**Product:** a tow-behind broadcast spreader for lawn tractors.

**Who it is for**
- Owners of large gardens who spread fertilizer and seed in summer and salt in winter.
- They work alone and want to fill once, hitch up and drive.

**Market**
- 20,000 a year.
- A cheap product. Cost decides between options that both work.

**Capacity and spread**
- Holds at least 24 litres to the brim and carries 32 kg.
- Covers a swath 6 m wide at 6.5 km/h, centred behind the machine.
- The user can correct a lopsided pattern and keep material off a bed or path on one side.

**Control**
- Opened and shut with one hand from the tractor seat, with no more than 50 N.
- If it jams, it must stand a 100 N shove.
- At least 15 repeatable rate settings.
- No trickle when shut.

**Towing**
- The tractor offers a hitch tab and nothing else. The tab is up to 10 mm thick, has a 13 to 16 mm hole, reaches 20 mm behind that hole and sits 200 to 350 mm above the ground.
- The spreader must pitch 12 degrees either way relative to the tab.
- Pull at the hitch reaches 300 N on soft ground or when jerked.
- It must turn corners without scuffing the lawn.

**Size and mass**
- No more than 600 mm wide, to pass garden gates.
- No more than 9 kg empty, so that one person can lift it onto a shelf.

**Environment**
- Fertilizer, wet salt, grit, rain, sun and frost. It is rinsed with a hose after use.

**Open**
- Processes and suppliers are the designer's choice.

The designer's answer:

**What the load and the speed ask for**

I measure x forward from the axle, y across and z up from the ground. A brim-full of salt is the worst load. If the hopper comes out at 27 litres, that is about 36 kg, so I design for 353 N rather than the 32 kg asked. I put all of it on the axle, 177 N a wheel.

The tractor gives no power, so the spinner takes it from a wheel or from a battery motor. A motor needs a battery, a switch and seals against salt, and it throws the same amount when the tractor stops. A wheel drive costs a few moulded gears, so I take that.

**Hanging a hopper over a spinner**

The spinner must sit under the hopper floor with nothing behind it. A central drawbar at hitch height would run straight through the spinner, and one at axle height would have to pass the gear case and still need uprights. I use two legs instead, 133 mm either side of the middle, sloping forward at 57 degrees from the axle. The hopper's front wall lies on them. Two tow arms lie on the front of the legs and converge on the hitch. Four M6 x 60 bolts each clamp hopper, leg and arm together.

Legs and arms are one stock, 19 x 2 mm S355 tube. The lower bolt hole is the weak section: 177 N x 156 mm is 27.6 N m, and with side bending I get about 130 MPa at the hole's edge. A 1.2 mm wall would add about 40% to that and eat the margin for kerbs. The tubes are cut, bent or flattened, drilled and powder coated.

The axle is 12.7 x 2.5 mm stainless tube in nylon bushes in the flattened feet. A key drives the gear, so there is no cross hole between the legs. Only the right wheel is pinned to the axle. The left one idles, so the two can turn at different speeds in a corner. The tyres are bought 4.10/3.50-4, 260 mm across, on moulded rims of glass-filled polypropylene.

**Getting spinner speed, the right way round**

At 6.5 km/h the wheels turn 2.2 times a second. With teeth of module 1.5, a 52-tooth gear and an 11-tooth pinion would give 4.73:1 and move the spinner's 216 mm rim at 7.1 m/s, from which I estimate a swath of only 4.7 m. A longer centre distance would cost ground clearance, which is already 66 mm under the case, and an 11-tooth pinion already needs profile shift. So I make the teeth finer: at module 1.125, 73 and 11 teeth keep the centre distance of 47.25 mm and give 6.64:1. The spinner does about 880 rpm and its rim moves at 10 m/s.

One crown gear and pinion would save a gear. But the crown's sideways position would then set the mesh, and the axle gear has to float. A spur stage does not care about that float, so I put the ratio there and turn the corner with two small 16-tooth mitres. With the large gear left of the shaft, this also turns the spinner anticlockwise from above, as its fins need. Acetal gears run on a nylon cluster, in grease, in a polypropylene case that rides on the axle gear's hub. The power that the grains take grows with the square of the rim speed: where 2 N m at the axle would do for 7.1 m/s, 10 m/s needs 2 x (10 / 7.1)² = 4 N m. I size the teeth for that. On a face of 9 mm it puts about 30 MPa in the roots of the pinion; whether moist nylon bears that for life has to be worked out.

The dish rises at 18 degrees to its rim to loft the grains. The ports lie about 46 mm from the shaft and the gate is turned 28 degrees, which sets where grains land on the spinner and so where the fan points.

**A gate that shuts and a lever that stays put**

The gate is a flat slider with three ports of 22 x 20 mm, about 1,280 mm² open. A rotating shutter would have to share its centre with the shaft; a slider can be forked round it. The travel is nearly 27 mm, which leaves about 4.6 mm of overlap at the ports when shut, and about 3 mm where the fork ends. Two small plates throttle the outer ports, and a third slides across to blank one side. A spring-wire agitator turns just above the floor to break bridges.

The lever stands on the left tow arm, which runs on up past the hopper for it. A rod, a bell crank and a short link carry its motion to the slider. A return spring would fight the driver, so two disc springs on the pivot hold the lever by friction instead: about 1.3 N m, or 11 N at the grip. The gate's own drag, taken as 30 N, adds 30 x 27 / 95 mm of hand travel, about 8.5 N. One end of the quadrant's slot stops the lever when shut. A clamped stop, read against 21 ticks, ends the opening stroke.

**The tractor's end**

Two identical 2.5 mm plates straddle the tab, with a 10 mm pin in double shear. They are joggled to stand 27 mm apart. At 12 degrees the pin needs 12.4 mm of a 13 mm hole in a 10 mm tab, so it still passes.

**Making 20,000**

At this volume I plan injection moulds for the hopper, rims, spinner, gears, case and gate. Rotational moulding would give a cheap hopper tool, but not the flat outlet, guide bosses and bolt seats. The hopper's slanting bolt holes are drilled in a jig. Plates and levers are stamped and zinc plated; the rod, the link and the hitch pin are formed from wire. Tyres, tubes, fasteners, key, clips and shaft bushes are bought.

**Putting it together**

1. Build the gear box with its shaft and spinner, and slide it over the keyed axle.
2. Slide on the legs with their bushes.
3. Fit bush, bell crank and gate to the hopper, lower it over the shaft and clip in the agitator.
4. Lay on the tow arms and bolt through. Add hitch plates and wheels.
5. Bolt on the lever unit and fit the rod. With ports and lever fully open, tighten the rod's clamp screw.

**Check against the brief**

- Capacity, 24 litres: met, 27 litres to the top of the rim and nearly 26 to the middle of its lip.
- Load, 32 kg: by calculation the steel holds 36 kg at rest, with about 130 of 355 MPa in the leg and 83 of 210 MPa at the axle's key seat. The turning axle's bending reverses, so fatigue at that notch must still be calculated. The hopper's bolt seats and the rims are to be tested.
- Swath, 6 m: to be tested, with a full and a nearly empty hopper. If the throw grows in step with the rim speed, it comes to 4.7 x 6.64 / 4.73 = 6.6 m. Air holds faster grains back more, but the dish also keeps them up longer.
- Centred pattern: to be tested. The throttles are there to correct it.
- One side blanked: to be tested. Pushed in, the border plate shuts the right outer port and part of the middle one; the rest still feeds the fan.
- Hand force, 50 N: about 20 N by the sums above, estimated at 25 N with joint friction. To be tested, as is the reach from the seat: the grip stands about 220 mm behind the hitch pin when shut and 315 mm when open.
- Shove, 100 N: to be tested. With the lever's 118 mm against about 50 mm at the rod, it puts some 236 N in the rod and 400 N in the link.
- Settings, 15: 19 open settings by count; at the two of the 21 ticks nearest shut the gate is as good as shut. Whether they repeat is to be measured: a tick moves the gate 1.2 mm, play and load up to 3.9 mm.
- No trickle: to be tested. With all the linkage play against it and a full load, I estimate that only 0.7 mm of the overlap is left, so the rod may have to be clamped slightly toward shut.
- Hitch: met. The plates sit level at 262 mm; at 200 or 350 mm the machine leans 5 or 7 degrees. At 12 degrees the tab takes 19 of the 27 mm between the plates.
- Pitch, 12 degrees: met, with that lean counted in, so a tab at 350 mm leaves about 5 degrees for the ground in one direction.
- Pull, 300 N: to be tested. I estimate that an arm first yields at 370 N of drag on its own wheel.
- No scuffing: met, by the idling wheel.
- Width, 600 mm: met, 520 mm.
- Mass, 9 kg: met, about 7.5 kg.
- Salt and weather: to be tested. Axle, shaft, agitator, key and drive pins are stainless; the other exposed steel relies on paint or zinc. For sun and frost the PP must be a UV-stabilised impact grade, not yet specified.
- Cost: not costed. Tools and pieces must be priced to show that the moulds pay.

Some weak spots stay open. There is no clutch, so a jammed spinner can strip the gears; a pin that shears first must be added. The 4 N m ask 31 N of grip from the right tyre, which carries only about 30 N when the hopper is empty, so over the last few kilos with the ports wide open it may slip and the swath narrow: the drive needs less torque or more grip. A full machine that takes over about 450 N on one wheel at a kerb starts to yield that leg, which needs a stronger section at the lower bolt. The frame bolts clamp the plastic without sleeves, so they are drawn only snug, to 2 to 2.5 N m, and need sleeves if the seats creep. The flat floor keeps back about 2 litres until it gets slopes.

design.py (build123d, millimetres) builds the pieces and their assembly, and ends with product, the parts list, where each made piece names the folder of its shop programs. Its other words: bodies: what moves as one, the first standing still; joins: how the copies of a body hold; joints: a tree, each at 0 in the pose drawn; after: joints that move first; holds_by: the pair that keeps a setting, or hand, or load; stops: copies that meet at the end of a range; loops: pins that close a linkage; couples: gears, screws, belts and cables; followers: pushed along until they touch; rolls: how it runs on the floor; order: each copy with the way it comes from, and how far; show: about six seconds of the product at work; stands: false if it is held, hung or bolted down; mounted: what a wall, door or bench holds; comes_out: pulls right out; along: threaded on before the wire is fixed; bends: pressed aside as the other moves; limbs: a latch, tab or flap that bends as part of its piece; carries: the load of its use; yearly: how many are made in a year; spec: the ratings, loads, sizes and flows of such a product; turn: leaves its place by turning. Part 1 of 2:

FILE: design.py
"""Tow-behind broadcast spreader."""
from functools import cache
from math import acos, atan2, cos, degrees, pi, radians, sin, sqrt, tan

from build123d import *
from build123d import SkipClean


# Wheels and axle
TYRE_D, TYRE_W, TREAD, TREAD_BLOCKS, PLY = 260, 84, 2.5, 30, 5
SIDEWALL_RINGS = (64, 90)
BEAD_D, BEAD_W, BEAD_GRIP = 100, 55, 0.6  # the seat of a 4.10/3.50-4 tyre
FLANGE_D, RIM_W, WELL_D, RIM_RIBS = 114, 64, 90, 10
SEAT_WALL, HUB_WALL = 4.2, 3.8  # under the beads and at the drive pin
HUB_D, HUB_FACE, HUB_PIN, HUB_END = 26, -4, -41, -50  # along the wheel's axis, from the tyre's middle
VALVE_Z, VALVE_R, VALVE_D, VALVE_BEND, VALVE_TOP, CAP_DEPTH = 7, 35, 7.5, 10, 28, 8
AXLE_Z, WHEEL_Y = TYRE_D / 2, 209
AXLE_D, AXLE_WALL, AXLE_END, WHEEL_BORE = 12.7, 2.5, 213, 13  # 1/2 inch tube
KEY, KEY_L, KEY_SEAT, KEY_WAY, KEY_LAND = 3, 20, 1.8, 1.4, 8  # a DIN 6885 key drives the gear box, so that the axle has no hole between the legs
AXLE_TURN, IDLER_TURN = 30, 150
DRIVE_PIN, SPLIT_PIN = 4, 2  # the right wheel drives, the left one idles
BUSH_D, BUSH_HEAD_D, BUSH_IN = 18, 24, 14

# Frame: places on it are given along the legs (s) and out from them toward the hitch (n)
TUBE_D, TUBE_WALL, BEND_R = 19, 2, 45
LEG_Y, LEG_ANGLE, FOOT, FOOT_FLAT = 133, 57, 20, 36
SPARE_HOLE_S, FOOT_HOLES = 149, ((5, -8), (5, 8))
BOLT_SEATS = ((287, -13.6), (428, -17.5))  # (s, n)
BOLT_HOLE = 6.6
ARM_Z, CONTROL_Z = 262, 623
LEG_TOP, SHORT_ARM_TOP, CONTROL_END = 460, 450, 455
HITCH_BOLTS, ARM_OVERRUN = ((601, 20), (634, 12.5)), 12
PLATE_T, PLATE_REAR, JOGGLE_X, JOGGLE_ANGLE, JOGGLE_R, JOGGLE_RISE = 2.5, 586, 648, 30, 2.5, 4
PIN_X, PLATE_END, PIN_D, PIN_HOLE, PIN_FOOT, PIN_CLIP = 695, 717, 10, 11, 222, 231
RING_R, RING_ANGLE, RING_PITCH, RING_TAIL, RING_TURN, CLIP_TURN = 17, 270, -14, 34, -45, -45

# Hopper: height, rear, front, half width at x = 0, rear and front corner radius
RIM = (568, -129, 252, 258, 102, 88)
HOPPER = ((488, -107, 222, 216, 78, 59), (488, -99, 211, 202, 72, 48), (367, -82, 143, 171, 46, 22),
          (367, -75, 133, 159, 42, 18), (322, -57, 106, 83, 76, 76))
SIDE_TAPER, LIP_W, LIP_H = 2.8, 18, 17
WALL, FLOOR = 2.4, 2.8
STEP_Z, BOTTOM_Z, FLOOR_Z = HOPPER[0][0], HOPPER[2][0], HOPPER[4][0]
POSTS, POST_Z = ((-60, 153), (123, 154)), 347
CHEEKS = ((2.8, (-4.8, 4.8)), (4, (-5, 0, 5)))  # (root, places) of the ribs behind the lower and the upper bolt seats
HOPPER_BUSH_D, COLLAR_Z, BARB, SLIT, SLIT_Y = 12, 312, 0.45, 1.3, 2.4

# Gear box, about the point where the axes of axle and spinner cross: y up, z toward the right wheel. It is packed with grease.
# The fins and the skew of the gate need the spinner to turn anticlockwise from above. The drum lies left of its shaft, where
# one crown wheel would turn it clockwise when towed and throw everything to the right; so a spur stage goes ahead of two mitres
MODULE, GEAR_TEETH, PINION_TEETH, FACE, SHIFT, BACKLASH = 1.125, 73, 11, 10, 0.35, 0.3  # fine teeth give the spinner its speed in a small case
MITRE_MODULE, MITRE_TEETH = 1.5, 16
LAY_Y, LAY_D, LAY_L, LAY_BACK, LAY_BOSS_D = MODULE * (GEAR_TEETH + PINION_TEETH) / 2, 6, 35, -29, 10.6
MITRE_TOE, MITRE_HEEL, MITRE_PIN, MITRE_TOP = 7.5, 13.4, 16.5, 19.5  # from the mitres' apex
MITRE_D, MITRE_HUB_D, GEAR_FRONT, GEAR_HUB_D = 25.6, 16, -14.2, 19.4
TOE_GATE_R, TOE_GATE_D = 5.5, 1.6  # each mitre has its moulding scar on the toe, at the root of a tooth
LAY_LAND_D, TOE_ROOM = 8.4, 1  # the cluster's toe runs on a land at the end of the layshaft's boss
CASE_R, CASE_BORE, SEAM, CASE_BACK, BOSS_BACK, BOSS_END = 63.5, 60.8, -11, -28, -38, 22
NECK_R, NECK_FOOT, NECK_TOP, SADDLE, SADDLE_FOOT, LUG_R, LUG_H = 16.5, 55, 93, 17, 54, 65.5, 4.5
CASE_LUGS = [(LUG_R * cos(radians(a)), LUG_R * sin(radians(a)), SEAM) for a in (45, 135, 225, 315)]
NECK_LUGS = [(x, 87, 0) for x in (-20, 20)]
SLEEVE_D, SLEEVE_L, SLEEVE_FLANGE_D, SLEEVE_FLANGE = 10, 10, 15, 1  # the spinner shaft's two flanged bushes
SHAFT_D, SHAFT_FOOT, SHAFT_TOP, CROSS_PIN, CROSS_PIN_L = 8, AXLE_Z + LAY_Y + 5.5, 338, 2.5, 16
AGITATOR_Z, AGITATOR_D, AGITATOR_L = 330, 2.5, 77  # it sweeps over the outlet
SPINNER_Z, SPINNER_R, FINS, FIN_TOP, SPINNER_TURN = 256, 108, 4, 27, 1.5 * 360 / MITRE_TEETH
DISH_R, DISH_LOW, DISH_RIM, SKIRT = 78, -1, 9.5, 7  # the dish rises at 18 degrees to its rim, and lofts the grains
SPINNER_HUB_D, SPINNER_WAIST, SPINNER_PIN, SPINNER_TOP = 17, 15, 31, 36
SPINNER_PIN_TURN = 180 / FINS  # the pin lies midway between the fins, where drill and punch have room
SHAFT_TURN = SPINNER_TURN + SPINNER_PIN_TURN

# Gate, in its own frame: x along its stroke from fully open, z = 0 under the slider. Its skew centres the fan behind the machine
GATE_Z, GATE_TURN, GATE_T, STROKE, GATE_SET, PLAY = 306, 28, 3, 27, 8.4, 0.3
PORTS, PORT_L, PORT_W = ((35, -32), (46, 0), (35, 32)), 22, 20
SLIDER_W, TINE_END, FORK_W, GATE_BOSS_D, WING_X, WING_Z = 57, -64, 11, 10.8, (17, 64), 5
GATE_SCREWS = ((-20, 0, -0.05), (54, -65.5, WING_Z - 0.05), (54, 65.5, WING_Z - 0.05))
GATE_EYE, GUIDE_W = (93, 16), 2.6
ADJUSTER_Y, ADJUSTER_W, ADJUSTER_T = 28.5, 31, 2.4
ADJUSTER_SCREW, ADJUSTER_BOSS_D = -12, 6
CLICK_X, CLICK_L, CLICK_W, CLICK, CLICKS = -5, 16, 2.2, 1.1, 5  # the adjuster's leaf, and its notches from open to shut
BORDER_X, BORDER_END, BORDER_T, BORDER_TRAVEL, PEG_Y = (5, 80), -140, 2.5, 90, -118
BORDER_TOP = -ADJUSTER_T - PLAY
DETENT, DETENT_L, DETENT_W = (68, 9), 21, 10
CATCH_X, CATCH_ROOT, CATCH_TIP, CATCH_H = (48, 57), 27, 52, 1.6  # keeps the border plate from being pulled out

# Lever and linkage, as (x, z); the quadrant's own z runs from the arm toward the middle of the machine
LEVER_PIVOT, LEVER_ANGLE, LEVER_L, LEVER_W, SHEET = (424, 544), 97, 118, 18, 2.5
OPEN, SHUT = -15, 31  # the ends of the lever's swing
SIDE_ARM, SIDE_ARM_ANGLE, PIVOT_HOLE = 57, 160, 6.2
BRACKET_Z, BRACKET_JOGGLE, QUADRANT_BOLTS, SQUARE_HOLE, NYLON_T = 3, 12, (-15, 15), 6.5, 1.6
LEVER_Z = BRACKET_Z + JOGGLE_RISE + PLATE_T + NYLON_T
HOOD_R, HOOD_IN, HOOD_W, HOOD_REAR, HOOD_FRONT, HOOD_WALL, SHELF_END = 92, 74, 26, -52, 49, 3, 32
TICKS, TICK_PITCH = 21, 2  # read at the stop's pointer: from just shut at the first to fully open at the last
STOP_ANGLE, STOP_W, STOP_SCREW, STOP_TOP, JAW_TOP, POINTER = 118, 34, 71, 32, 23.15, (14.5, 90)
GRIP_D, GRIP_L, GRIP_SEAT = 27.5, 29, 15
CRANK_PIVOT, CRANK_Y = (160, 359), 99
CRANK_ENDS = ((75, -44), (53, -97))  # (length, angle) to the control rod and to the link
CRANK_D, CRANK_WALL, CRANK_L, CRANK_PIN, CRANK_PIN_L, CRANK_PIN_HOLE, LUG_T, LUG_EDGE = 12, 2, 26, 8, 40, 36, 3, 12
ROD_D, ROD_R, ROD_OFF, CLIP_GAP, CLIP_HOLE = 5, 7.5, 8, 0.8, 1.4
LINK_HOLE, LINK_SKEW, LINK_GAP, LINK_OFF = 5.5, 2, 1.3, 10  # the link swings 5 degrees to each side in its loose holes
SWIVEL_D, SPIGOT_D, SWIVEL_L, SWIVEL_BORE = 10, 6, 14, 6
DISCS, DISC_T, DISC_FITTED = 2, 0.7, 0.8  # press the lever on its friction washer with 590 N

BASE, TOP = (Align.CENTER, Align.CENTER, Align.MIN), (Align.CENTER, Align.CENTER, Align.MAX)
CUT, KEEP = Mode.SUBTRACT, Mode.INTERSECT


def polar(r, angle):
    return r * cos(radians(angle)), r * sin(radians(angle))


def side(x, y, z, turn=0):
    """The frame of what is drawn in side view: its z points to the right wheel."""
    return Location((x, y, z), (90, 0, turn))


ALONG = Vector(cos(radians(LEG_ANGLE)), 0, sin(radians(LEG_ANGLE)))
OUT = Vector(ALONG.Z, 0, -ALONG.X)


def on_leg(s, n=0, y=0):
    return Vector(0, y, AXLE_Z) + ALONG * s + OUT * n


def leg_x(z, n):
    return (z - AXLE_Z) / tan(radians(LEG_ANGLE)) + n / ALONG.Z


GEARBOX, AXLE = side(0, 0, AXLE_Z), side(0, 0, AXLE_Z, AXLE_TURN)
FLIP, ACROSS = Rot(180, 0, 0), Rot(0, 90, 0)
WHEELS = [AXLE * Pos(0, 0, WHEEL_Y), side(0, WHEEL_Y, AXLE_Z, IDLER_TURN) * FLIP]
GATE = Location((0, 0, GATE_Z), (0, 0, GATE_TURN))
SLIDER = GATE * Pos(GATE_SET, 0, 0)
QUADRANT = side(LEVER_PIVOT[0], LEG_Y - TUBE_D / 2, LEVER_PIVOT[1])
LEVER = QUADRANT * Location((0, 0, LEVER_Z), (0, 0, LEVER_ANGLE - 90))
STOP = QUADRANT * Rot(0, 0, STOP_ANGLE - 90)
CRANK = side(CRANK_PIVOT[0], CRANK_Y, CRANK_PIVOT[1])
LEVER_EYE = polar(SIDE_ARM, SIDE_ARM_ANGLE - LEVER_ANGLE + 90)
HOOK_AT = (LEVER * Pos(*LEVER_EYE, SHEET / 2)).position
SWIVEL_Y = HOOK_AT.Y - SHEET / 2 - ROD_OFF + SWIVEL_BORE  # so that the rod runs straight
CRANK_ARM = side(CRANK_PIVOT[0], SWIVEL_Y + 0.1 + SHEET, CRANK_PIVOT[1])
SWIVEL_AT, LINK_AT = [(CRANK_ARM * Pos(*polar(*end), SHEET / 2)).position for end in CRANK_ENDS]
EYE_AT = (SLIDER * Pos(*GATE_EYE, GATE_T / 2)).position
TONGUE_Z = ARM_Z + TUBE_D / 2 + JOGGLE_RISE


def outline(corners):
    """A face through corners (x, y), or (x, y, radius)."""
    with BuildSketch() as sketch:
        Polygon(*[c[:2] for c in corners], align=None)
        for x, y, r in (c for c in corners if len(c) == 3):
            fillet(sketch.vertices().sort_by_distance((x, y, 0))[0], r)
    return sketch.face()


def both_sides(corners):
    return [*corners, *[(x, -y, *r) for x, y, *r in reversed(corners)]]


def rect(x0, x1, y0, y1, *radius):
    return outline([(x, y, *radius) for x, y in ((x0, y0), (x1, y0), (x1, y1), (x0, y1))])


def mirrored(corners):
    return [*corners, *[(-x, y) for x, y in reversed(corners)]]


def hexagon(flats):
    return outline([polar(flats / sqrt(3), a) for a in range(0, 360, 60)])


def turned(corners, arc=360):
    """A section (r, z) revolved about z."""
    return Solid.revolve(Plane.XZ * outline(corners), arc, Axis.Z)


def pad(face, z0, z1, draft=1):
    """The face raised or sunk from z0 to z1, narrowing by the draft."""
    way = Vector(0, 0, abs(z1 - z0))
    solid = Solid.extrude_taper(face, way, draft) if draft else Solid.extrude(face, way)
    return Pos(0, 0, z0) * (solid if solid.center().Z * (z1 - z0) > 0 else solid.mirror(Plane.XY))


def between(lower, z0, upper, z1):
    return Solid.make_loft([Pos(0, 0, z0) * lower.outer_wire(), Pos(0, 0, z1) * upper.outer_wire()], ruled=True)


def post(d, z0, z1, draft=1):
    return turned([(0, z0), (d / 2, z0), (d / 2 - abs(z1 - z0) * tan(radians(draft)), z1), (0, z1)])


def rib(corners, thick, root, draft=0.6):
    """A rib with the side view (x, z), thinning away from the height root."""
    heights = [c[1] for c in corners]
    ends = outline(both_sides([(z, abs(z - root) * tan(radians(draft)) - thick / 2) for z in (min(heights) - 1, max(heights) + 1)]))
    wedge = Solid.extrude(Plane((-300, 0, 0), x_dir=(0, 0, 1), z_dir=(-1, 0, 0)) * ends, (600, 0, 0))
    return Solid.extrude(Plane.XZ.offset(thick) * outline(corners), (0, 2 * thick, 0)) & wedge


def bent(points, radius):
    with BuildLine() as path:
        FilletPolyline(*points, radius=radius)
    return path.wire()


def drill(holes):
    """Cuts holes (mouth, direction, diameter, depth) in the piece that is being built."""
    for at, way, d, depth in holes:
        add(Solid.make_cylinder(d / 2, depth, Plane(at, z_dir=way)), mode=CUT)


def cross_hole(at, way, d, through):
    return Vector(at) - Vector(way) * through / 2, Vector(way), d, through


def swept(path, d, wall=0, holes=()):
    with BuildPart() as piece:
        with BuildSketch(Plane(path @ 0, z_dir=path % 0)):
            Circle(d / 2)
            if wall:
                Circle(d / 2 - wall, mode=CUT)
        sweep(path=path)
        drill(holes)
    return piece.part


# ---- Hopper

HOPPER_HOLES = [(on_leg(s, n - 1, y), OUT, BOLT_HOLE, 14) for s, n in BOLT_SEATS for y in (-LEG_Y, LEG_Y)]
HOPPER_HOLES += [((0, 0, COLLAR_Z - 8), (0, 0, 1), HOPPER_BUSH_D, 23),
                 cross_hole(CRANK.position, (0, 1, 0), CRANK_PIN + 0.2, CRANK_L + 2 * LUG_T + 2)]


def hopper_plan(row, inset=0.0, lift=0.0):
    z, rear, front, half, *radii = row
    ends = zip((rear + inset, front - inset), radii)
    corners = [(x, x * tan(radians(SIDE_TAPER)) - half + inset, r - inset) for x, r in ends]
    return Pos(0, 0, z + lift) * outline(both_sides(corners))


def hopper_body(depth):
    """All that lies inside the hopper's skin, from its outside (depth 0) to its inside (depth 1)."""
    with BuildPart() as body:
        mouth = hopper_plan(RIM, LIP_W - WALL * (1 - depth), LIP_H / 2)
        plans = [mouth, *[hopper_plan(row, WALL * depth, FLOOR * depth) for row in HOPPER]]
        for upper, lower in zip(plans[::2], plans[1::2]):
            loft([upper, lower], ruled=True)
        for row in HOPPER[0:4:2]:
            rim = hopper_plan(row, WALL * depth, FLOOR * depth).outer_wire()
            fillet([e for e in body.edges() if rim.distance_to(e @ 0.5) < 0.01], 4 - 2.5 * depth)
    return body.part


def outlet_plan(grow):
    (x, y), middle = PORTS[2], PORTS[1][0]
    wide, knee, long = y + PORT_W / 2 + 1 + grow, PORT_W / 2 + 1, PORT_L / 2 + grow
    return outline(both_sides([(middle - long, -knee), (x - long, x - middle - knee), (x - long, -wide),
                               (x + long, -wide), (x + long, x - middle - knee), (middle + long, -knee)]))


def make_hopper(drilled=True):
    under, seal = FLOOR_Z - GATE_Z + 1, GATE_T + 0.25
    with BuildPart() as hopper:
        add(hopper_body(0))
        for x, y in POSTS:  # corner posts with their gussets
            for way in (-1, 1):
                with Locations((x, way * y, 0)):
                    add(post(9.5, BOTTOM_Z + 1, POST_Z))
                    for turn in (-way * 90, 180 * (x > 0)):
                        add(Rot(0, 0, turn) * rib([(3, POST_Z + 2), (10, POST_Z + 2), (20, BOTTOM_Z - 5), (20, BOTTOM_Z + 1), (3, BOTTOM_Z + 1)], 2.2, BOTTOM_Z))
                    add(post(4.8, POST_Z, BOTTOM_Z + 0.3), mode=CUT)
        (x, z), apart = CRANK_PIVOT, (CRANK_L + LUG_T) / 2 + PLAY
        with Locations(*[(0, CRANK_Y + y, 0) for y in (-apart, apart)]):  # lugs for the bell crank
            add(rib([(x - 75, z - LUG_EDGE), (x + LUG_EDGE, z - LUG_EDGE, 9), (x + LUG_EDGE + 1, z + 64), (x - 75, z + 64)], LUG_T + 1.1, z + 64, 0.5))
        for x, y, z in GATE_SCREWS:  # bosses that guide the gate
            with Locations(GATE * Pos(x, y)):
                add(post(GATE_BOSS_D, under + 8, z, 0.6))
                add(post(3.4, z, under, 0.5), mode=CUT)
        add(hopper_body(1), mode=CUT)
        # bolt seats between gussets
        mouth = (RIM[0] + LIP_H / 2, 0, RIM[2] - LIP_W + WALL)
        for (s, n), (cheek, places), above, (z, _, wall, *_), below in zip(BOLT_SEATS, CHEEKS, (HOPPER[1], mouth), (HOPPER[2], HOPPER[0]), (HOPPER[3], HOPPER[1])):
            top, foot, seat, knee = z + 30, z + FLOOR - 1, on_leg(s + 8, n), on_leg(s + 6, -7)
            ledge, lean = below[2] - 2, (above[2] - wall) / (above[0] - z)
            high, back = z + (knee.X + 2 - wall) / lean, n + 3.5
            for y in (-LEG_Y, LEG_Y):
                with Locations((0, y, 0)):
                    add(rib([(leg_x(foot, n), foot), (wall - 0.5, foot), (wall + lean * (seat.Z - z) - 1, seat.Z), (seat.X, seat.Z)], 23, z, 0))
                    if z == STEP_Z:  # hollow behind
                        add(rib([(leg_x(z, back), z), (wall + 9, z), (wall + 9, seat.Z), (leg_x(seat.Z, back), seat.Z)], 21, z), mode=CUT)
                with Locations((0, y - 11.5, 0), (0, y + 11.5, 0)):
                    add(rib([(ledge, foot), (wall - 0.5, foot), (wall + lean * (top - z) - 1.5, top)], 2.2, z))
                with Locations(*[(0, y + place, 0) for place in places]):  # cheeks that lead the bolt's clamping force into the leg
                    add(rib([(leg_x(z + 0.5, n + 2), z + 0.5), (leg_x(z + 0.5, -7), z + 0.5), (knee.X, knee.Z), (knee.X + 1.5, high), (seat.X + 2, seat.Z)], cheek, high, 0.5))
        drill([(on_leg(200, 0, y), ALONG, TUBE_D, 300) for y in (-LEG_Y, LEG_Y)])
        # under the floor: outlet, runners and the collar of the shaft's bush
        with Locations(GATE):
            add(between(outlet_plan(WALL), seal, outlet_plan(WALL + 0.3), under))
            add(between(outlet_plan(0.2), seal, outlet_plan(-0.1), under + FLOOR), mode=CUT)
            with Locations((0, -14, 0), (0, 14, 0)):
                add(rib([(-50, under), (-50, under - 5), (-24, under - 5), (-16, seal), (30, seal), (30, under)], 2.2, under))
        add(post(HOPPER_BUSH_D + 5, FLOOR_Z + 1, COLLAR_Z))
        if drilled:
            drill(HOPPER_HOLES)
        # turned-down rim
        lip = outline([(0, 0), (WALL, 0), (WALL + 0.5, LIP_H - FLOOR, 5), (LIP_W - FLOOR, LIP_H - FLOOR, 5), (LIP_W - WALL, LIP_H / 2),
                       (LIP_W, LIP_H / 2), (LIP_W - 0.5, LIP_H, 7.5), (0.5, LIP_H, 7.5)])
        with SkipClean():
            sweep(Plane((RIM[1], 0, RIM[0]), x_dir=(1, 0, 0), z_dir=(0, -1, 0)) * lip, path=hopper_plan(RIM).outer_wire(), clean=False)
    return hopper.part


def make_hopper_bush():  # two barbed fingers, which the shaft then keeps from closing
    r, bore, seat = HOPPER_BUSH_D / 2 - 0.05, SHAFT_D / 2 + 0.15, COLLAR_Z - FLOOR_Z - FLOOR - PLAY
    with BuildPart() as bush:
        add(turned([(bore + 0.2, seat - 2.5), (r - 0.4, seat - 2.5), (r, seat - 1), (r, 0), (10, 0), (10, 1), (8, 2.2), (bore, 2.2)]))
        barb = turned([(r - 1, seat - 2.5), (r - 0.4, seat - 2.5), (r + BARB, seat - 0.5), (r + BARB, seat), (r - 1, seat)])
        add(barb & pad(rect(-10, 10, -SLIT_Y, SLIT_Y), seat - 3, 0, 0))
        with Locations((0, -SLIT_Y), (0, SLIT_Y)):
            add(pad(rect(-10, 10, -SLIT / 2, SLIT / 2), seat - 3, -3, 0.6), mode=CUT)
    return bush.part


# ---- Frame

FOOT_T, FOOT_W = 2 * TUBE_WALL, pi * (TUBE_D - TUBE_WALL) / 2 + TUBE_WALL
LEG_HOLES = [cross_hole((0, 0, FOOT + s), (0, 1, 0), BOLT_HOLE, TUBE_D) for s, _ in BOLT_SEATS]
LEG_HOLES += [cross_hole((0, 0, FOOT + SPARE_HOLE_S), (1, 0, 0), BOLT_HOLE, TUBE_D), ((TUBE_D / 2, 0, FOOT), (-1, 0, 0), BUSH_D, FOOT_T + 1)]
LEG_HOLES += [((TUBE_D / 2, y, z), (-1, 0, 0), 4, FOOT_T + 1) for z, y in FOOT_HOLES]

def make_leg():
    middle, full = (TUBE_D - FOOT_T) / 2, FOOT_FLAT + 1.2 * TUBE_D
    with BuildPart() as leg:
        with BuildSketch():
            with Locations((middle, 0)):
                RectangleRounded(FOOT_T, FOOT_W, 0.3)
        extrude(amount=FOOT_FLAT)
        for skin, thick, mode in ((0, FOOT_T, Mode.ADD), (TUBE_WALL, 0.4, CUT)):
            with BuildSketch(Plane.XY.offset(FOOT_FLAT + skin / 2)):
                with Locations((middle - skin / 6, 0)):
                    RectangleRounded(thick, FOOT_W - 2.2 * skin, thick / 8)
            with BuildSketch(Plane.XY.offset(full)):
                RectangleRounded(TUBE_D - 2 * skin, TUBE_D - 2 * skin, TUBE_D / 2 - skin - 0.15)
            loft(ruled=True, mode=mode)
        with BuildSketch(Plane.XY.offset(full)):
            Circle(TUBE_D / 2)
            Circle(TUBE_D / 2 - TUBE_WALL, mode=CUT)
        extrude(amount=FOOT + LEG_TOP - full)
        drill(LEG_HOLES)
    return leg.part

def arm_path(way):
    """The centre line of the right (-1) or left (1) tow arm."""
    y = way * LEG_Y
    knee, bolt = Vector(leg_x(ARM_Z, TUBE_D), y, ARM_Z), Vector(HITCH_BOLTS[1][0], way * HITCH_BOLTS[1][1], ARM_Z)
    top = [on_leg(SHORT_ARM_TOP, TUBE_D, y)] if way < 0 else [(leg_x(CONTROL_Z, TUBE_D), y, CONTROL_Z), (CONTROL_END, y, CONTROL_Z)]
    return bent([bolt + (bolt - knee).normalized() * ARM_OVERRUN, knee, *top], BEND_R)


def arm_holes(way):
    holes = [cross_hole((x, way * y, ARM_Z), (0, 0, -1), BOLT_HOLE, TUBE_D) for x, y in HITCH_BOLTS]
    holes += [cross_hole(on_leg(s, TUBE_D, way * LEG_Y), OUT, BOLT_HOLE, TUBE_D) for s, _ in BOLT_SEATS]
    return holes + [cross_hole((LEVER_PIVOT[0] + x, LEG_Y, CONTROL_Z), (0, 1, 0), BOLT_HOLE, TUBE_D) for x in QUADRANT_BOLTS if way > 0]


def make_short_arm():
    return swept(arm_path(-1), TUBE_D, TUBE_WALL, arm_holes(-1))


def make_long_arm():
    return swept(arm_path(1), TUBE_D, TUBE_WALL, arm_holes(1))


PLATE_HALF = [(PLATE_REAR, -33, 4), (JOGGLE_X - 5, -21), (PLATE_END - 10, -21, 6), (PLATE_END, -11, 6)]


def joggled(half, x0):
    """A plate with the half outline, which steps up at x0."""
    run, shift = JOGGLE_RISE / tan(radians(JOGGLE_ANGLE)), PLATE_T * tan(radians(JOGGLE_ANGLE / 2))
    rear, x1, end, small, large = half[0][0], x0 + run, half[-1][0], JOGGLE_R, JOGGLE_R + PLATE_T
    edge = outline([(rear, 0), (x0, 0, large), (x1, JOGGLE_RISE, small), (end, JOGGLE_RISE), (end, JOGGLE_RISE + PLATE_T),
                    (x1 - shift, JOGGLE_RISE + PLATE_T, large), (x0 - shift, PLATE_T, small), (rear, PLATE_T)])
    with BuildPart() as plate:
        extrude(Plane.XZ * edge, amount=40, both=True)
        extrude(outline(both_sides(half)), amount=10, both=True, mode=KEEP)
    return plate.part


def make_hitch_plate():
    with BuildPart() as plate:
        add(joggled(PLATE_HALF, JOGGLE_X))
        with Locations(*[(x, way * y) for x, y in HITCH_BOLTS for way in (-1, 1)]):
            Hole(BOLT_HOLE / 2)
        with Locations((PIN_X, 0)):
            Hole(PIN_HOLE / 2)
    return plate.part


PIN_SHANK = TONGUE_Z + PLATE_T + PIN_D / 2 + RING_R - PIN_FOOT
PIN_LIFT, CLIP_PULL = TONGUE_Z + PLATE_T - PIN_FOOT + 2, 30
PIN_HOLES = [cross_hole((0, 0, PIN_CLIP - PIN_FOOT), polar(1, CLIP_TURN), 2.5, PIN_D)]


def make_hitch_pin():
    """For the 13 to 16 mm hole of a lawn tractor's hitch tab."""
    coil = Edge.make_helix(-RING_PITCH, -RING_PITCH * RING_ANGLE / 360, RING_R, lefthand=True)
    ring = Plane((RING_R, 0, PIN_SHANK), x_dir=(-1, 0, 0), z_dir=(0, -1, 0)) * coil
    with BuildPart() as pin:
        Cylinder(PIN_D / 2, PIN_SHANK, align=BASE)
        sweep(pin.faces().sort_by(Axis.Z)[-1], path=ring, is_frenet=True)
        with BuildSketch(Plane(ring @ 1, z_dir=(-1, 0, 0))):
            Circle(PIN_D / 2)
        extrude(amount=RING_TAIL)
        chamfer([e for f in pin.faces().filter_by(GeomType.PLANE) for e in f.edges()], 0.5)
        drill(PIN_HOLES)
    return pin.part


# ---- Wheels and axle

AXLE_HOLES = [cross_hole((0, 0, z), (1, 0, 0), d, AXLE_D) for z, d in ((WHEEL_Y + HUB_PIN, DRIVE_PIN), (-WHEEL_Y, SPLIT_PIN))]
KEY_AT = Plane((AXLE_D / 2 - KEY_SEAT, 0, GEAR_FRONT), x_dir=(0, 0, 1), z_dir=(1, 0, 0))
RIM_HOLES = [((0, 0, RIM_W / 2), (0, 0, -1), WHEEL_BORE, RIM_W / 2 - HUB_END), cross_hole((0, 0, HUB_PIN), (1, 0, 0), DRIVE_PIN, HUB_D + 4),
             ((WELL_D / 2 + 2, 0, VALVE_Z), (-1, 0, 0), 9, 8)]
BUSH_HEAD = WHEEL_Y + HUB_END - LEG_Y - TUBE_D / 2 - PLAY


def make_axle():
    with BuildPart() as axle:
        Cylinder(AXLE_D / 2, 2 * AXLE_END)
        Hole(AXLE_D / 2 - AXLE_WALL)
        drill(AXLE_HOLES)
        with BuildSketch(KEY_AT):
            SlotOverall(KEY_L, KEY)
        extrude(amount=KEY, mode=CUT)
    return axle.part


def make_axle_bush():
    """Its head lies between the leg's foot and the wheel's hub, which keep it in."""
    r, bore, head = BUSH_D / 2 - 0.1, AXLE_D / 2 + 0.2, BUSH_HEAD_D / 2
    with BuildPart() as bush:
        add(turned([(bore + 0.15, -BUSH_IN), (r - 0.8, -BUSH_IN), (r - 0.7, -9), (r - 0.1, -8.5), (r, 0), (head, 0), (head - 0.2, BUSH_HEAD), (bore + 0.17, BUSH_HEAD), (bore, 0)]))
        add(turned([(8.3, BUSH_HEAD), (8.5, 3), (10, 3), (10.2, BUSH_HEAD)]), mode=CUT)  # cored out
    return bush.part


def tyre_bed():
    """The rim's outside (r, z), from its middle to the flange."""
    return [(WELL_D / 2, 12), (BEAD_D / 2, 16), (BEAD_D / 2, BEAD_W / 2), (FLANGE_D / 2, BEAD_W / 2 + 1.5)]


def make_rim(drilled=True):
    well, bead, bore, hub = WELL_D / 2 - 3, BEAD_D / 2 - SEAT_WALL, WHEEL_BORE / 2, HUB_D / 2
    *seat, corner, flange = tyre_bed()
    half = [*seat, (*corner, 1.5), flange, (FLANGE_D / 2 - 0.1, RIM_W / 2, 1.5), (bead + 0.3, RIM_W / 2, 4.5), (bead, 17.5, 2), (well + 0.3, 13.5, 2)]
    dish = [(well, 1.5, 3), (20, HUB_FACE, 10), (0, HUB_FACE), (0, HUB_FACE - 3), (hub - HUB_WALL - 0.3, HUB_FACE - 3), (hub - HUB_WALL + 0.1, HUB_END),
            (hub, HUB_END), (hub + 0.4, HUB_FACE - 3, 1), (20, HUB_FACE - 3), (well, -1.5, 1)]
    land = [(bore - 0.7, -5), (hub - 1, -5), (hub - 1, HUB_END), (bore - 0.2, HUB_END)]
    with BuildPart() as rim:
        add(turned([*half, *dish, *[(r, -z, *c) for r, z, *c in reversed(half)]]))
        with PolarLocations(0, RIM_RIBS, 18):
            add(rib([(hub - 1, -5), (20, -5), (well + 1, 0), (well + 1, -12), (well - 2, -14), (hub - 1, -30)], 2.4, 0))
        with PolarLocations(0, RIM_RIBS):  # lands that run on the axle
            add(rib(land, 2.4, -5, 0.5))
        if drilled:
            drill(RIM_HOLES)
    return rim.part


CARCASS = TYRE_W / 2 - 0.5
TYRE_MID, TUBE_R = TYRE_D / 2 - TREAD - CARCASS, CARCASS - PLY - 0.1


def make_tyre():
    bead = (BEAD_D - BEAD_GRIP) / 2
    h_block = [(-10, -6), (10, -6), (10, -0.6), (1, -0.6), (1, 0.6), (10, 0.6), (10, 6), (-10, 6), (-10, 0.6), (-1, 0.6), (-1, -0.6), (-10, -0.6)]
    saw_block = [(-10, -5), (10, -5), (10, 4), (6.5, 7), (3.5, 4), (0, 7), (-3.5, 4), (-6.5, 7), (-10, 4)]
    rows = ((10, 0.5, h_block), (29, 0.7, saw_block), (53, 0.2, [(-8, -3), (0, -7), (8, -3), (8, 5), (-8, 5)]), (70, 0.2, [(-7, -3), (7, -3), (7, 3), (-7, 3)]))
    with BuildPart() as blocks:
        for lean, phase, corners in rows:
            with Locations(Rot(0, 0, 360 / TREAD_BLOCKS * phase) * Pos(TYRE_MID, 0, 0) * Rot(0, -lean, 0) * Plane.YZ.location):
                add(pad(outline(corners), CARCASS - 2, CARCASS + TREAD * cos(radians(lean)) + 0.3, 0))
        Cylinder(TYRE_D / 2, TYRE_W, mode=KEEP)
    with BuildPart() as tyre:
        with BuildSketch(Plane.XZ):
            with Locations((TYRE_MID, 0)):
                Circle(CARCASS)
            add(rect(bead, TYRE_MID, 0, BEAD_W / 2))
            with Locations(*[(r, sqrt(CARCASS ** 2 - (TYRE_MID - r) ** 2) - 0.2) for r in SIDEWALL_RINGS]):
                Circle(0.9)
            with Locations((TYRE_MID, 0)):
                Circle(CARCASS - PLY, mode=CUT)
            add(outline([(bead, 0), (bead, BEAD_W / 2, 2.5), tyre_bed()[3], (FLANGE_D / 2 + 0.5, TYRE_W), (TYRE_D, TYRE_W), (TYRE_D, 0)]), mode=KEEP)
        revolve(axis=Axis.Z)
        with PolarLocations(0, TREAD_BLOCKS):
            add(blocks.part)
        add(Rot(0, 0, 180 / TREAD_BLOCKS) * tyre.part.mirror(Plane.XY), clean=False)
    return tyre.part


def make_inner_tube():
    with BuildPart() as tube:
        Torus(TYRE_MID, TUBE_R)
        Torus(TYRE_MID, TUBE_R - 1.2, mode=CUT)
    return tube.part


def make_valve():
    with BuildPart() as valve:
        add(swept(bent([(BEAD_D / 2 + 3, 0, VALVE_Z), (VALVE_R, 0, VALVE_Z), (VALVE_R, 0, VALVE_TOP)], VALVE_BEND), VALVE_D))
        Torus(TYRE_MID, TUBE_R, rotation=(0, 0, 180), mode=CUT)
    return valve.part


def make_valve_cap():
    with BuildPart() as cap:
        add(turned([(VALVE_D / 2, 0), (5, 0), (4.7, 12, 1.5), (0, 12), (0, CAP_DEPTH), (VALVE_D / 2, CAP_DEPTH)]))
    return cap.part


# ---- Gear box and spinner

TOE_GATE = (*polar(TOE_GATE_R, 90 + 180 / MITRE_TEETH), MITRE_TOE)
MITRE_HOLES = [cross_hole((0, 0, MITRE_PIN), (1, 0, 0), CROSS_PIN, MITRE_HUB_D)]
SPINNER_HOLES = [cross_hole((0, 0, SPINNER_PIN), polar(1, SPINNER_PIN_TURN), CROSS_PIN, SPINNER_HUB_D)]
SHAFT_HOLES = [cross_hole((0, 0, z), (1, 0, 0), d, SHAFT_D)
               for z, d in ((AXLE_Z + LAY_Y + MITRE_PIN, CROSS_PIN), (SPINNER_Z + SPINNER_PIN, CROSS_PIN), (AGITATOR_Z, AGITATOR_D + 0.2))]


def gear_outline(teeth, shift=0, cone=0):
    """20 degree involute teeth with a gap on the x axis; a mitre's are those of its back cone, carried to its heel."""
    slant, module = cos(radians(cone)), MITRE_MODULE if cone else MODULE
    middle = module * teeth / 2 / slant
    base, tip, root = middle * cos(radians(20)), middle + (1 + shift) * module, middle - (1.25 - shift) * module
    foot = max(base, root + 0.1)  # the root of a large gear lies outside its base circle
    involute = lambda r: tan(acos(base / r)) - acos(base / r)
    thick = pi * module / 2 + 2 * shift * module * tan(radians(20)) - BACKLASH / 2
    half = lambda r: degrees(thick / (2 * middle) + involute(middle) - involute(r) if r >= base else thick / (2 * middle) + involute(middle) + 0.2 / r) / slant
    at = lambda r, a: polar(MITRE_HEEL * r / (2 * middle - r) if cone else r, a)
    with BuildSketch() as gear:
        with BuildLine():
            for a in (360 / teeth * (k + 0.5) for k in range(teeth)):
                for way in (-1, 1):
                    Line(at(root, a + way * half(root)), at(foot, a + way * half(foot)))
                    ThreePointArc(*[at(r, a + way * half(r)) for r in (foot, (foot + tip) / 2, tip)])
                Line(at(tip, a - half(tip)), at(tip, a + half(tip)))
                Line(at(root, a + half(root)), at(root, a + 360 / teeth - half(root)))
        make_face()
    return gear.face()


def mitre():
    heel = gear_outline(MITRE_TEETH, cone=45)
    toe = heel.scale(MITRE_TOE / MITRE_HEEL)
    return between(toe, MITRE_TOE, heel, MITRE_HEEL) & post(MITRE_D, MITRE_HEEL, MITRE_TOE)


def make_axle_gear():
    front, web, back, hub, bore = GEAR_FRONT, GEAR_FRONT - 3, GEAR_FRONT - FACE + 1, GEAR_HUB_D / 2, AXLE_D / 2 + 0.05
    ring = MODULE * GEAR_TEETH / 2 - 5
    with BuildPart() as gear:
        add(Rot(0, 0, 90 - AXLE_TURN + 180 / GEAR_TEETH) * pad(gear_outline(GEAR_TEETH, -SHIFT), front, back, 0))
        add(post(2 * ring, back, front, 2), mode=CUT)
        add(turned([(bore, front), (bore + 0.33, BOSS_END), (hub - 0.33, BOSS_END), (hub, front), (ring + 1, front), (ring + 1, web), (15, web), (14.8, CASE_BACK + 2.7),
                    (12.8, CASE_BACK + 2.7), (12.6, web), (hub, web), (hub - 0.2, BOSS_BACK), (bore + 0.24, BOSS_BACK)]))
        with PolarLocations(0, 8):
            add(rib([(14, web + 1), (ring + 1, web + 1), (ring + 1, back + 0.5), (14, back + 0.5)], 2, web))
        with PolarLocations(bore + 0.4, 8):
            add(post(2.8, BOSS_END, BOSS_END - 4), mode=CUT)
        keyway = rect(0, AXLE_D / 2 + KEY_WAY, -KEY / 2 - 0.02, KEY / 2 + 0.02)
        for land, end in ((front - KEY_LAND, BOSS_BACK), (front + KEY_LAND, BOSS_END)):  # parallel where the key bears, drafted beyond
            add([pad(keyway, front, land, 0), pad(keyway, land, end, -0.6)], mode=CUT)
    return gear.part


def make_cluster_gear():  # a pinion on the back of a mitre
    with BuildPart() as cluster:
        add(mitre())
        add(Rot(0, 0, 90) * pad(gear_outline(PINION_TEETH, SHIFT), MITRE_HEEL, MITRE_HEEL + FACE, 0))
        for end in (MITRE_TOE, MITRE_HEEL + FACE):
            add(post(LAY_D + 0.2, MITRE_HEEL, end, -0.6), mode=CUT)
    return cluster.part


def make_mitre_gear(drilled=True):
    with BuildPart() as gear:
        add(mitre())
        add(post(MITRE_HUB_D, MITRE_HEEL, MITRE_TOP))
        for end in (MITRE_TOE, MITRE_TOP):
            add(post(SHAFT_D + 0.04, MITRE_HEEL, end, -0.6), mode=CUT)
        if drilled:
            drill(MITRE_HOLES)
    return gear.part


def half_neck(corners, way):
    """A section (r, y) revolved about the spinner shaft, in front of it (1) or behind it (-1)."""
    return Rot(-90, 0, 0) * Rot(0, 0, 90 + 90 * way) * turned(corners, 180)


# Two webs in the neck grip the bushes. The lower bush's flange takes the mitre's thrust; the upper one's lies under a roof that keeps grit out
JOURNAL, NECK_BORE, THRUST = SLEEVE_D / 2 - 0.02, NECK_R - 2.3, LAY_Y + MITRE_TOP + PLAY + SLEEVE_FLANGE
LEDGE, ROOF_HOLE = NECK_TOP - 4, SHAFT_D / 2 + PLAY
NECK_ROOM = [(NECK_BORE, NECK_FOOT), (NECK_BORE, THRUST - 0.1), (JOURNAL, THRUST), (JOURNAL, THRUST + 3.6), (NECK_BORE, THRUST + 3.9),
             (NECK_BORE, LEDGE - 3.9), (JOURNAL, LEDGE - 3.6), (JOURNAL, LEDGE), (NECK_BORE, LEDGE + 0.1),
             (NECK_BORE, LEDGE + 1.7), (ROOF_HOLE, LEDGE + 1.9), (ROOF_HOLE, NECK_TOP + 1), (0, NECK_TOP + 1)]
NECK_END = [(NECK_R, NECK_TOP - 0.2), (0, NECK_TOP + 0.05)]
ARROW = [(-51, -3), (-45, 1.5), (-45, -0.5), (-36, -0.5), (-36, -5.5), (-45, -5.5), (-45, -7.5)]


def saddle(play=0.0):
    """The part of the case's rim that rises to the axis of the neck."""
    wide, top = SADDLE + play, CASE_R + 0.1 + 20 * play
    block = between(rect(-wide, wide, SADDLE_FOOT, top), SEAM, rect(0.15 - wide, wide - 0.15, SADDLE_FOOT, top + 0.4), 0)
    return block - post(2 * (CASE_BORE - 2 * play), SEAM, 0, -0.6)


def make_gear_cover():
    r, bore, skirt = NECK_R, GEAR_HUB_D / 2 + 0.2, CASE_BORE - PLAY
    pocket = [(3.7, 32), (3.9, 40), (7.9, 40.3), *NECK_ROOM[:2]]
    with BuildPart() as cover:
        add(turned([(bore - 0.35, BOSS_END), (13, BOSS_END, 1.5), (13.2, 13, 1), (33, 0, 8), (skirt - 0.2, 0, 3.5), (skirt, SEAM + 2.5), (CASE_R - 0.1, SEAM + 2.5),
                    (CASE_R, SEAM), (skirt, SEAM), (skirt - 0.1, SEAM - 2), (skirt - 2.3, SEAM - 2), (skirt - 2.6, -2.5, 2), (32, -2.5), (12.3, 10.3),
                    (12, GEAR_FRONT + 0.2), (bore, GEAR_FRONT + 0.2)]))
        add(pad(outline(ARROW), 0, 0.5))
        add(pad(rect(-SADDLE - 2.6, SADDLE + 2.6, SADDLE_FOOT, CASE_R + 0.5), SEAM, 2) - post(2 * skirt - 4, SEAM, 2))  # laps the case's saddle
        add(saddle(0.1), mode=CUT)
        add(half_neck([(0, 29.4), (6, 29.7), (6.2, 37.7), (9.5, 38), (r, NECK_FOOT), *NECK_END], 1))
        add(half_neck([(0, 31.9), *pocket[:3], *NECK_ROOM], 1) - Pos(0, LAY_Y, 0) * post(LAY_BOSS_D, 0, r, -0.6), mode=CUT)
        add(pad(outline(mirrored(pocket)), 0, -3, 0), mode=CUT)
        add(pad(rect(-NECK_BORE, NECK_BORE, NECK_FOOT, CASE_R), 0, SEAM - 2, -0.6), mode=CUT)
        with Locations((0, LAY_Y, 0)):  # holds the layshaft, and has a flat seat for the foot of the spinner shaft
            add(post(LAY_BOSS_D, 0, TOE_ROOM - MITRE_TOE, 0.6))
            add(post(LAY_LAND_D, TOE_ROOM - MITRE_TOE, 0.2 - MITRE_TOE))
            add(pad(rect(-SHAFT_D / 2, SHAFT_D / 2, 2, SHAFT_FOOT - AXLE_Z - LAY_Y + 0.05), NECK_BORE - 1, -SHAFT_D / 2, 0.5))
            add(post(LAY_D + 0.1, LAY_BACK + LAY_L + 2, -MITRE_TOE, -0.5), mode=CUT)
        for x, y, z in CASE_LUGS + NECK_LUGS:
            with Locations((x, y, 0)):
                add(post(9, z, z + LUG_H))
                add(post(3.3, z + LUG_H + 5, z - 1, 0.5), mode=CUT)
    return cover.part


def make_gear_case():
    bore = GEAR_HUB_D / 2 + 0.15
    with BuildPart() as case:
        add(turned([(CASE_BORE, SEAM), (CASE_R, SEAM), (CASE_R - 0.3, CASE_BACK, 3), (12.6, CASE_BACK, 1), (12.4, BOSS_BACK), (bore - 0.15, BOSS_BACK),
                    (bore, CASE_BACK + 2.5), (CASE_BORE - 0.3, CASE_BACK + 2.5, 1)]))
        add(saddle())
        add(half_neck([(0, 62), (NECK_R, 62.4), *NECK_END], -1))
        add(half_neck([(0, NECK_FOOT), *NECK_ROOM], -1), mode=CUT)
        with Locations((0, LAY_Y, 0)):  # holds the layshaft
            for end in (LAY_BACK - 2.3, -MITRE_HEEL - FACE - 0.2):
                add(post(LAY_BOSS_D, CASE_BACK + 1, end))
            add(post(LAY_D + 0.1, LAY_BACK, -MITRE_HEEL, -0.5), mode=CUT)
        for x, y, z in CASE_LUGS + NECK_LUGS:
            with Locations((x, y, 0)):
                add(post(9, z, z - 4))
                add(post(7, z, z - 13))
                add(post(2.4, z, z - 10.5, 0.5), mode=CUT)
    return case.part


def make_shaft():
    with BuildPart() as shaft:
        with Locations((0, 0, SHAFT_FOOT)):
            Cylinder(SHAFT_D / 2, SHAFT_TOP - SHAFT_FOOT, align=BASE)
        chamfer(shaft.edges().filter_by(GeomType.CIRCLE), 0.5)
        drill(SHAFT_HOLES)
    return shaft.part


def spinner_plan(inset):
    """Four lobes, each widest at its fin."""
    with BuildSketch() as plan:
        with BuildLine():
            for a in range(0, 360, 360 // FINS):
                tip, notch = polar(SPINNER_R - inset, a - 1.4 + inset / 2), polar(91 - inset, a + 84.5 + inset / 2)
                ThreePointArc(tip, polar(SPINNER_R - 4 - inset, a + 40), notch)
                Line(notch, polar(SPINNER_R - inset, a + 88.6 + inset / 2))
        make_face()
    return plan.face()

def dish(drop):
    """All that lies under the spinner's upper face, lowered by drop."""
    low, rim = DISH_LOW - drop, SPINNER_R + 2
    return Rot(0, 0, 45) * turned([(0, -20), (rim, -20), (rim, DISH_RIM - drop), (DISH_R, low, 120), (56, low, 12), (25, 14 - drop, 60), (0, 16 - drop)])


def under_skirt():
    low, rim = DISH_LOW - SKIRT, SPINNER_R + 2
    return turned([(0, -50), (2 * rim, -50), (2 * rim, DISH_RIM - SKIRT), (rim, DISH_RIM - SKIRT), (DISH_R, low), (0, low)])

def make_spinner(drilled=True):
    with BuildPart() as spinner:
        for inset, mode in ((0, Mode.ADD), (2.5, CUT)):
            add(between(spinner_plan(inset - 0.4), -10, spinner_plan(inset + 0.7), 20) & dish(inset), mode=mode)
        add(under_skirt(), mode=CUT)
        with BuildSketch(mode=Mode.PRIVATE) as blade:
            with BuildLine():
                for y in (-1.6, 1.6):
                    ThreePointArc((SPINNER_R - 0.8, y), (70, y - 5), (32, y + 10))
                Line((SPINNER_R - 0.8, -1.6), (SPINNER_R - 0.8, 1.6))
                Line((32, 8.4), (32, 11.6))
            make_face()
        crest = rib([(30, -5), (SPINNER_R, -5), (SPINNER_R, FIN_TOP), (52, FIN_TOP - 1, 20), (30, 19)], 30, 0, 0)
        with PolarLocations(0, FINS):
            add((pad(blade.face(), DISH_LOW - 1.5, FIN_TOP + 1, 1.3) - dish(1)) & crest)
        for end in (4, SPINNER_TOP):
            add(post(SPINNER_HUB_D, SPINNER_WAIST, end))
        add(turned([(0, 4), (SHAFT_D / 2 + 0.15, 4), (SHAFT_D / 2 + 0.03, SPINNER_WAIST), (SHAFT_D / 2 + 0.22, SPINNER_TOP), (0, SPINNER_TOP)]), mode=CUT)
        if drilled:
            drill(SPINNER_HOLES)
    return spinner.part


def hairpin(d, length, pin):
    """The wire of an R-clip on a pin along z; its straight leg lies on the x axis."""
    grip, loop, bend, y = (pin + d) / 2 - 0.08 * d, 2.4 * d, 2 * d, 3.2 * d
    x = sqrt((grip + bend) ** 2 - y ** 2)
    back = -x - sqrt((bend + loop) ** 2 - (y - loop) ** 2)
    f, g = loop / (loop + bend), grip / (grip + bend)
    with BuildLine() as wire:
        run = Line((length + back - loop - d / 2, 0), (back, 0))
        for end in ((back - f * (x + back), loop + f * (y - loop)), (-g * x, g * y), (g * x, g * y), (x + 0.77 * bend, y - 0.64 * bend)):
            run = TangentArc(run @ 1, end, tangent=run % 1)
    return wire.wire()


def agitator_path():
    return hairpin(AGITATOR_D, AGITATOR_L, SHAFT_D)


def make_agitator():
    return swept(agitator_path(), AGITATOR_D)


# ---- Gate

HOOK_Z = BORDER_TOP - BORDER_T - 0.2
HOOKS = [(BORDER_X[0] - PLAY, -50.5, 0), (BORDER_X[0] - PLAY, 50.5, 0), (BORDER_X[1] + PLAY, -18, 180), (BORDER_X[1] + PLAY, 48, 180)]
HOOK_WINDOW = (0, 4.5, -3.3, 3.3)
GUIDE = ADJUSTER_W / 2 + 0.2  # from the adjuster's middle to its guide ribs


def make_slider():
    wide, notch, fork, front, (ex, ey) = SLIDER_W, PEG_Y + 3 + BORDER_TRAVEL, FORK_W / 2, BORDER_X[1] + 5, GATE_EYE
    tine = [(SHAFT_D / 2 + 1, -fork, 5), (TINE_END + 5, -fork), (TINE_END, -7.5, 2), (TINE_END, -45, 2), (-5, -wide, 10)]
    nose = [(WING_X[1] + 1.5, -wide), (WING_X[1] + 1.5, notch, 1), (front, notch, 2), (front, ey - 22, 5), (ex + 8, ey - 6, 7), (ex + 8, ey + 6, 7), (front, ey + 22, 5), (front, wide, 3)]
    with BuildPart() as slider:
        extrude(outline([*tine, *nose, *both_sides(tine)[len(tine):]]), amount=GATE_T)
        for way in (-1, 1):
            x, y, _ = GATE_SCREWS[2]
            with BuildPart(mode=Mode.PRIVATE) as half:  # wing, and the adjuster's boss and guide ribs
                add(pad(rect(*WING_X, wide - 2.6, wide), GATE_T, WING_Z + GATE_T, 0.6))
                add(pad(rect(WING_X[0] + 0.1, WING_X[1] - 0.1, wide - 1, y + 9.5), WING_Z, WING_Z + GATE_T, 0))
                add(pad(rect(x - STROKE - fork, x + fork, y - fork, y + fork, 5), WING_Z, WING_Z + GATE_T, 0), mode=CUT)
                with Locations((ADJUSTER_SCREW, ADJUSTER_Y)):
                    add(post(ADJUSTER_BOSS_D, 0, -ADJUSTER_T - 0.15, 0))
                    add(post(ADJUSTER_BOSS_D + 0.4, GATE_T, GATE_T + 4))
                for edge in (ADJUSTER_Y - GUIDE - GUIDE_W, ADJUSTER_Y + GUIDE):
                    add(pad(rect(CLICK_X - 5, CATCH_X[1] + 1, edge, edge + GUIDE_W), 0, -ADJUSTER_T, 0))
            add(half.part if way > 0 else half.part.mirror(Plane.XZ))
            with Locations(*[(CLICK_X + k * PORT_L / (CLICKS - 1), way * ADJUSTER_Y + GUIDE) for k in range(CLICKS)]):
                add(pad(outline(mirrored([(CLICK + 0.4, 0), (0.3, CLICK + 0.1)])), 0, -ADJUSTER_T, 0), mode=CUT)
            drill([((ADJUSTER_SCREW, way * ADJUSTER_Y, -GATE_T), (0, 0, 1), 2.3, 11)])
        add(pad(rect(BORDER_X[1] - 3.5, BORDER_X[1] - 1.5, -12, 42), 0, -ADJUSTER_T, 0))
        for x, y, turn in HOOKS:
            with Locations(Location((x, y, 0), turn)):
                add(pad(rect(*HOOK_WINDOW), GATE_T, 0, 0), mode=CUT)
                add(rib([(-2.6, 0), (-2.5, HOOK_Z - 2.4), (4, HOOK_Z - 2.4), (4, HOOK_Z), (0.1, HOOK_Z), (0, 0)], 6, 0))
        with BuildSketch():
            with Locations(*PORTS):
                RectangleRounded(PORT_L, PORT_W, 4)
            with Locations(GATE_EYE):
                Circle(LINK_HOLE / 2)
            with Locations(DETENT):  # the detent's springy tongue
                add(rect(-DETENT_W / 2 - 1.5, DETENT_W / 2 + 1.5, -4, DETENT_L))
                add(rect(-DETENT_W / 2, DETENT_W / 2, -2.5, DETENT_L), mode=CUT)
        extrude(amount=GATE_T, mode=CUT)
        with Locations(Location(DETENT, 90)):
            add(rib([(-1.9, 0), (-1.8, BORDER_TOP + 0.6), (0, BORDER_TOP - 1.1), (1.8, BORDER_TOP + 0.6), (1.9, 0)], 5, 0, 1))
    return slider.part


def make_adjuster():
    """Pushed in by its grips, it masks an outer port click by click."""
    half = ADJUSTER_W / 2
    with BuildPart() as adjuster:
        with BuildSketch():
            add(rect(TINE_END + 1, PORTS[0][0] - PORT_L / 2, -half, half, 1.5))
            with Locations((ADJUSTER_SCREW - PORT_L / 2, 0)):
                SlotCenterToCenter(PORT_L, ADJUSTER_BOSS_D + PLAY, mode=CUT)
            with Locations((CLICK_X, half)):  # the leaf and its nose
                add(outline([(-CLICK_L, -CLICK_W - 2, 0.9), (4.5, -CLICK_W - 2, 1), (4.5, 1), (2.5, 1), (2.5, -CLICK_W), (-CLICK_L, -CLICK_W, 0.9)]), mode=CUT)
                add(outline(mirrored([(CLICK + 0.45, 0), (0.25, CLICK + 0.2)])))
        extrude(amount=-ADJUSTER_T)
        for y in (-11.5, 0, 11.5):  # finger grips
            add(pad(rect(TINE_END + 1.1, TINE_END + 12, y - 1.7, y + 1.7), -ADJUSTER_T, -7))
    return adjuster.part


def make_border_plate():
    (rear, front), under, (near, far) = BORDER_X, BORDER_TOP - BORDER_T, CATCH_X
    catch = [(far + 2, CATCH_ROOT - 8, 2), (near, CATCH_ROOT - 8, 2), (near, CATCH_TIP), (far, CATCH_TIP), (far, CATCH_ROOT, 0.9), (far + 2, CATCH_ROOT, 0.9)]
    with BuildPart() as plate:
        with BuildSketch(Plane.XY.offset(under)):
            add(outline([(rear, 62, 3), (rear, -114, 3), (30, BORDER_END, 3), (front, BORDER_END), (front, 62, 3)]))
            add(outline([(17, CATCH_TIP + 2, 3), (17, -103, 3), (46, -103, 3), (far + 2, -55, 40), *catch, (far + 2, CATCH_TIP + 2, 1)]), mode=CUT)
        extrude(amount=BORDER_T)
        add(pad(rect(front - 14, front, BORDER_END, BORDER_END + 3.2), BORDER_TOP, BORDER_TOP + 13))  # finger tab
        add(pad(rect(34, front - 13.5, BORDER_END, BORDER_END + 2), BORDER_TOP, BORDER_TOP + 2, 0))
        for x in (69, 74.5):  # the pegs that stop it when it is pushed in
            add(pad(rect(x - 1.6, x + 1.6, PEG_Y - 3, PEG_Y + 3), BORDER_TOP, BORDER_TOP + 6))
        face = ADJUSTER_Y + GUIDE + GUIDE_W + 0.1
        with Locations(Location(((near + far) / 2, 0), 90)):  # the barb snaps past the slider's ribs, and the last one then stops it
            add(rib([(face, BORDER_TOP), (face, BORDER_TOP + CATCH_H), (face + 1, BORDER_TOP + CATCH_H), (CATCH_TIP, BORDER_TOP)], far - near, 0, 0))
        with Locations(*[Location((DETENT[0], DETENT[1] - y), 90) for y in (0, BORDER_TRAVEL)]):  # notches for the detent
            add(rib([(-1.27, BORDER_TOP), (0, BORDER_TOP - 1.2), (1.27, BORDER_TOP)], 7, 0, 0), mode=CUT)
    return plate.part


# ---- Lever and linkage

def arm_corners(eye, half, past):
    """The two corners of a sheet-metal arm that ends round the hole at eye."""
    way = Vector(eye).normalized()
    across = Vector(-way.Y, way.X) * half
    return [(p.X, p.Y, half - 0.5) for p in (Vector(eye) + way * past - across, Vector(eye) + way * past + across)]


HALF = LEVER_W / 2
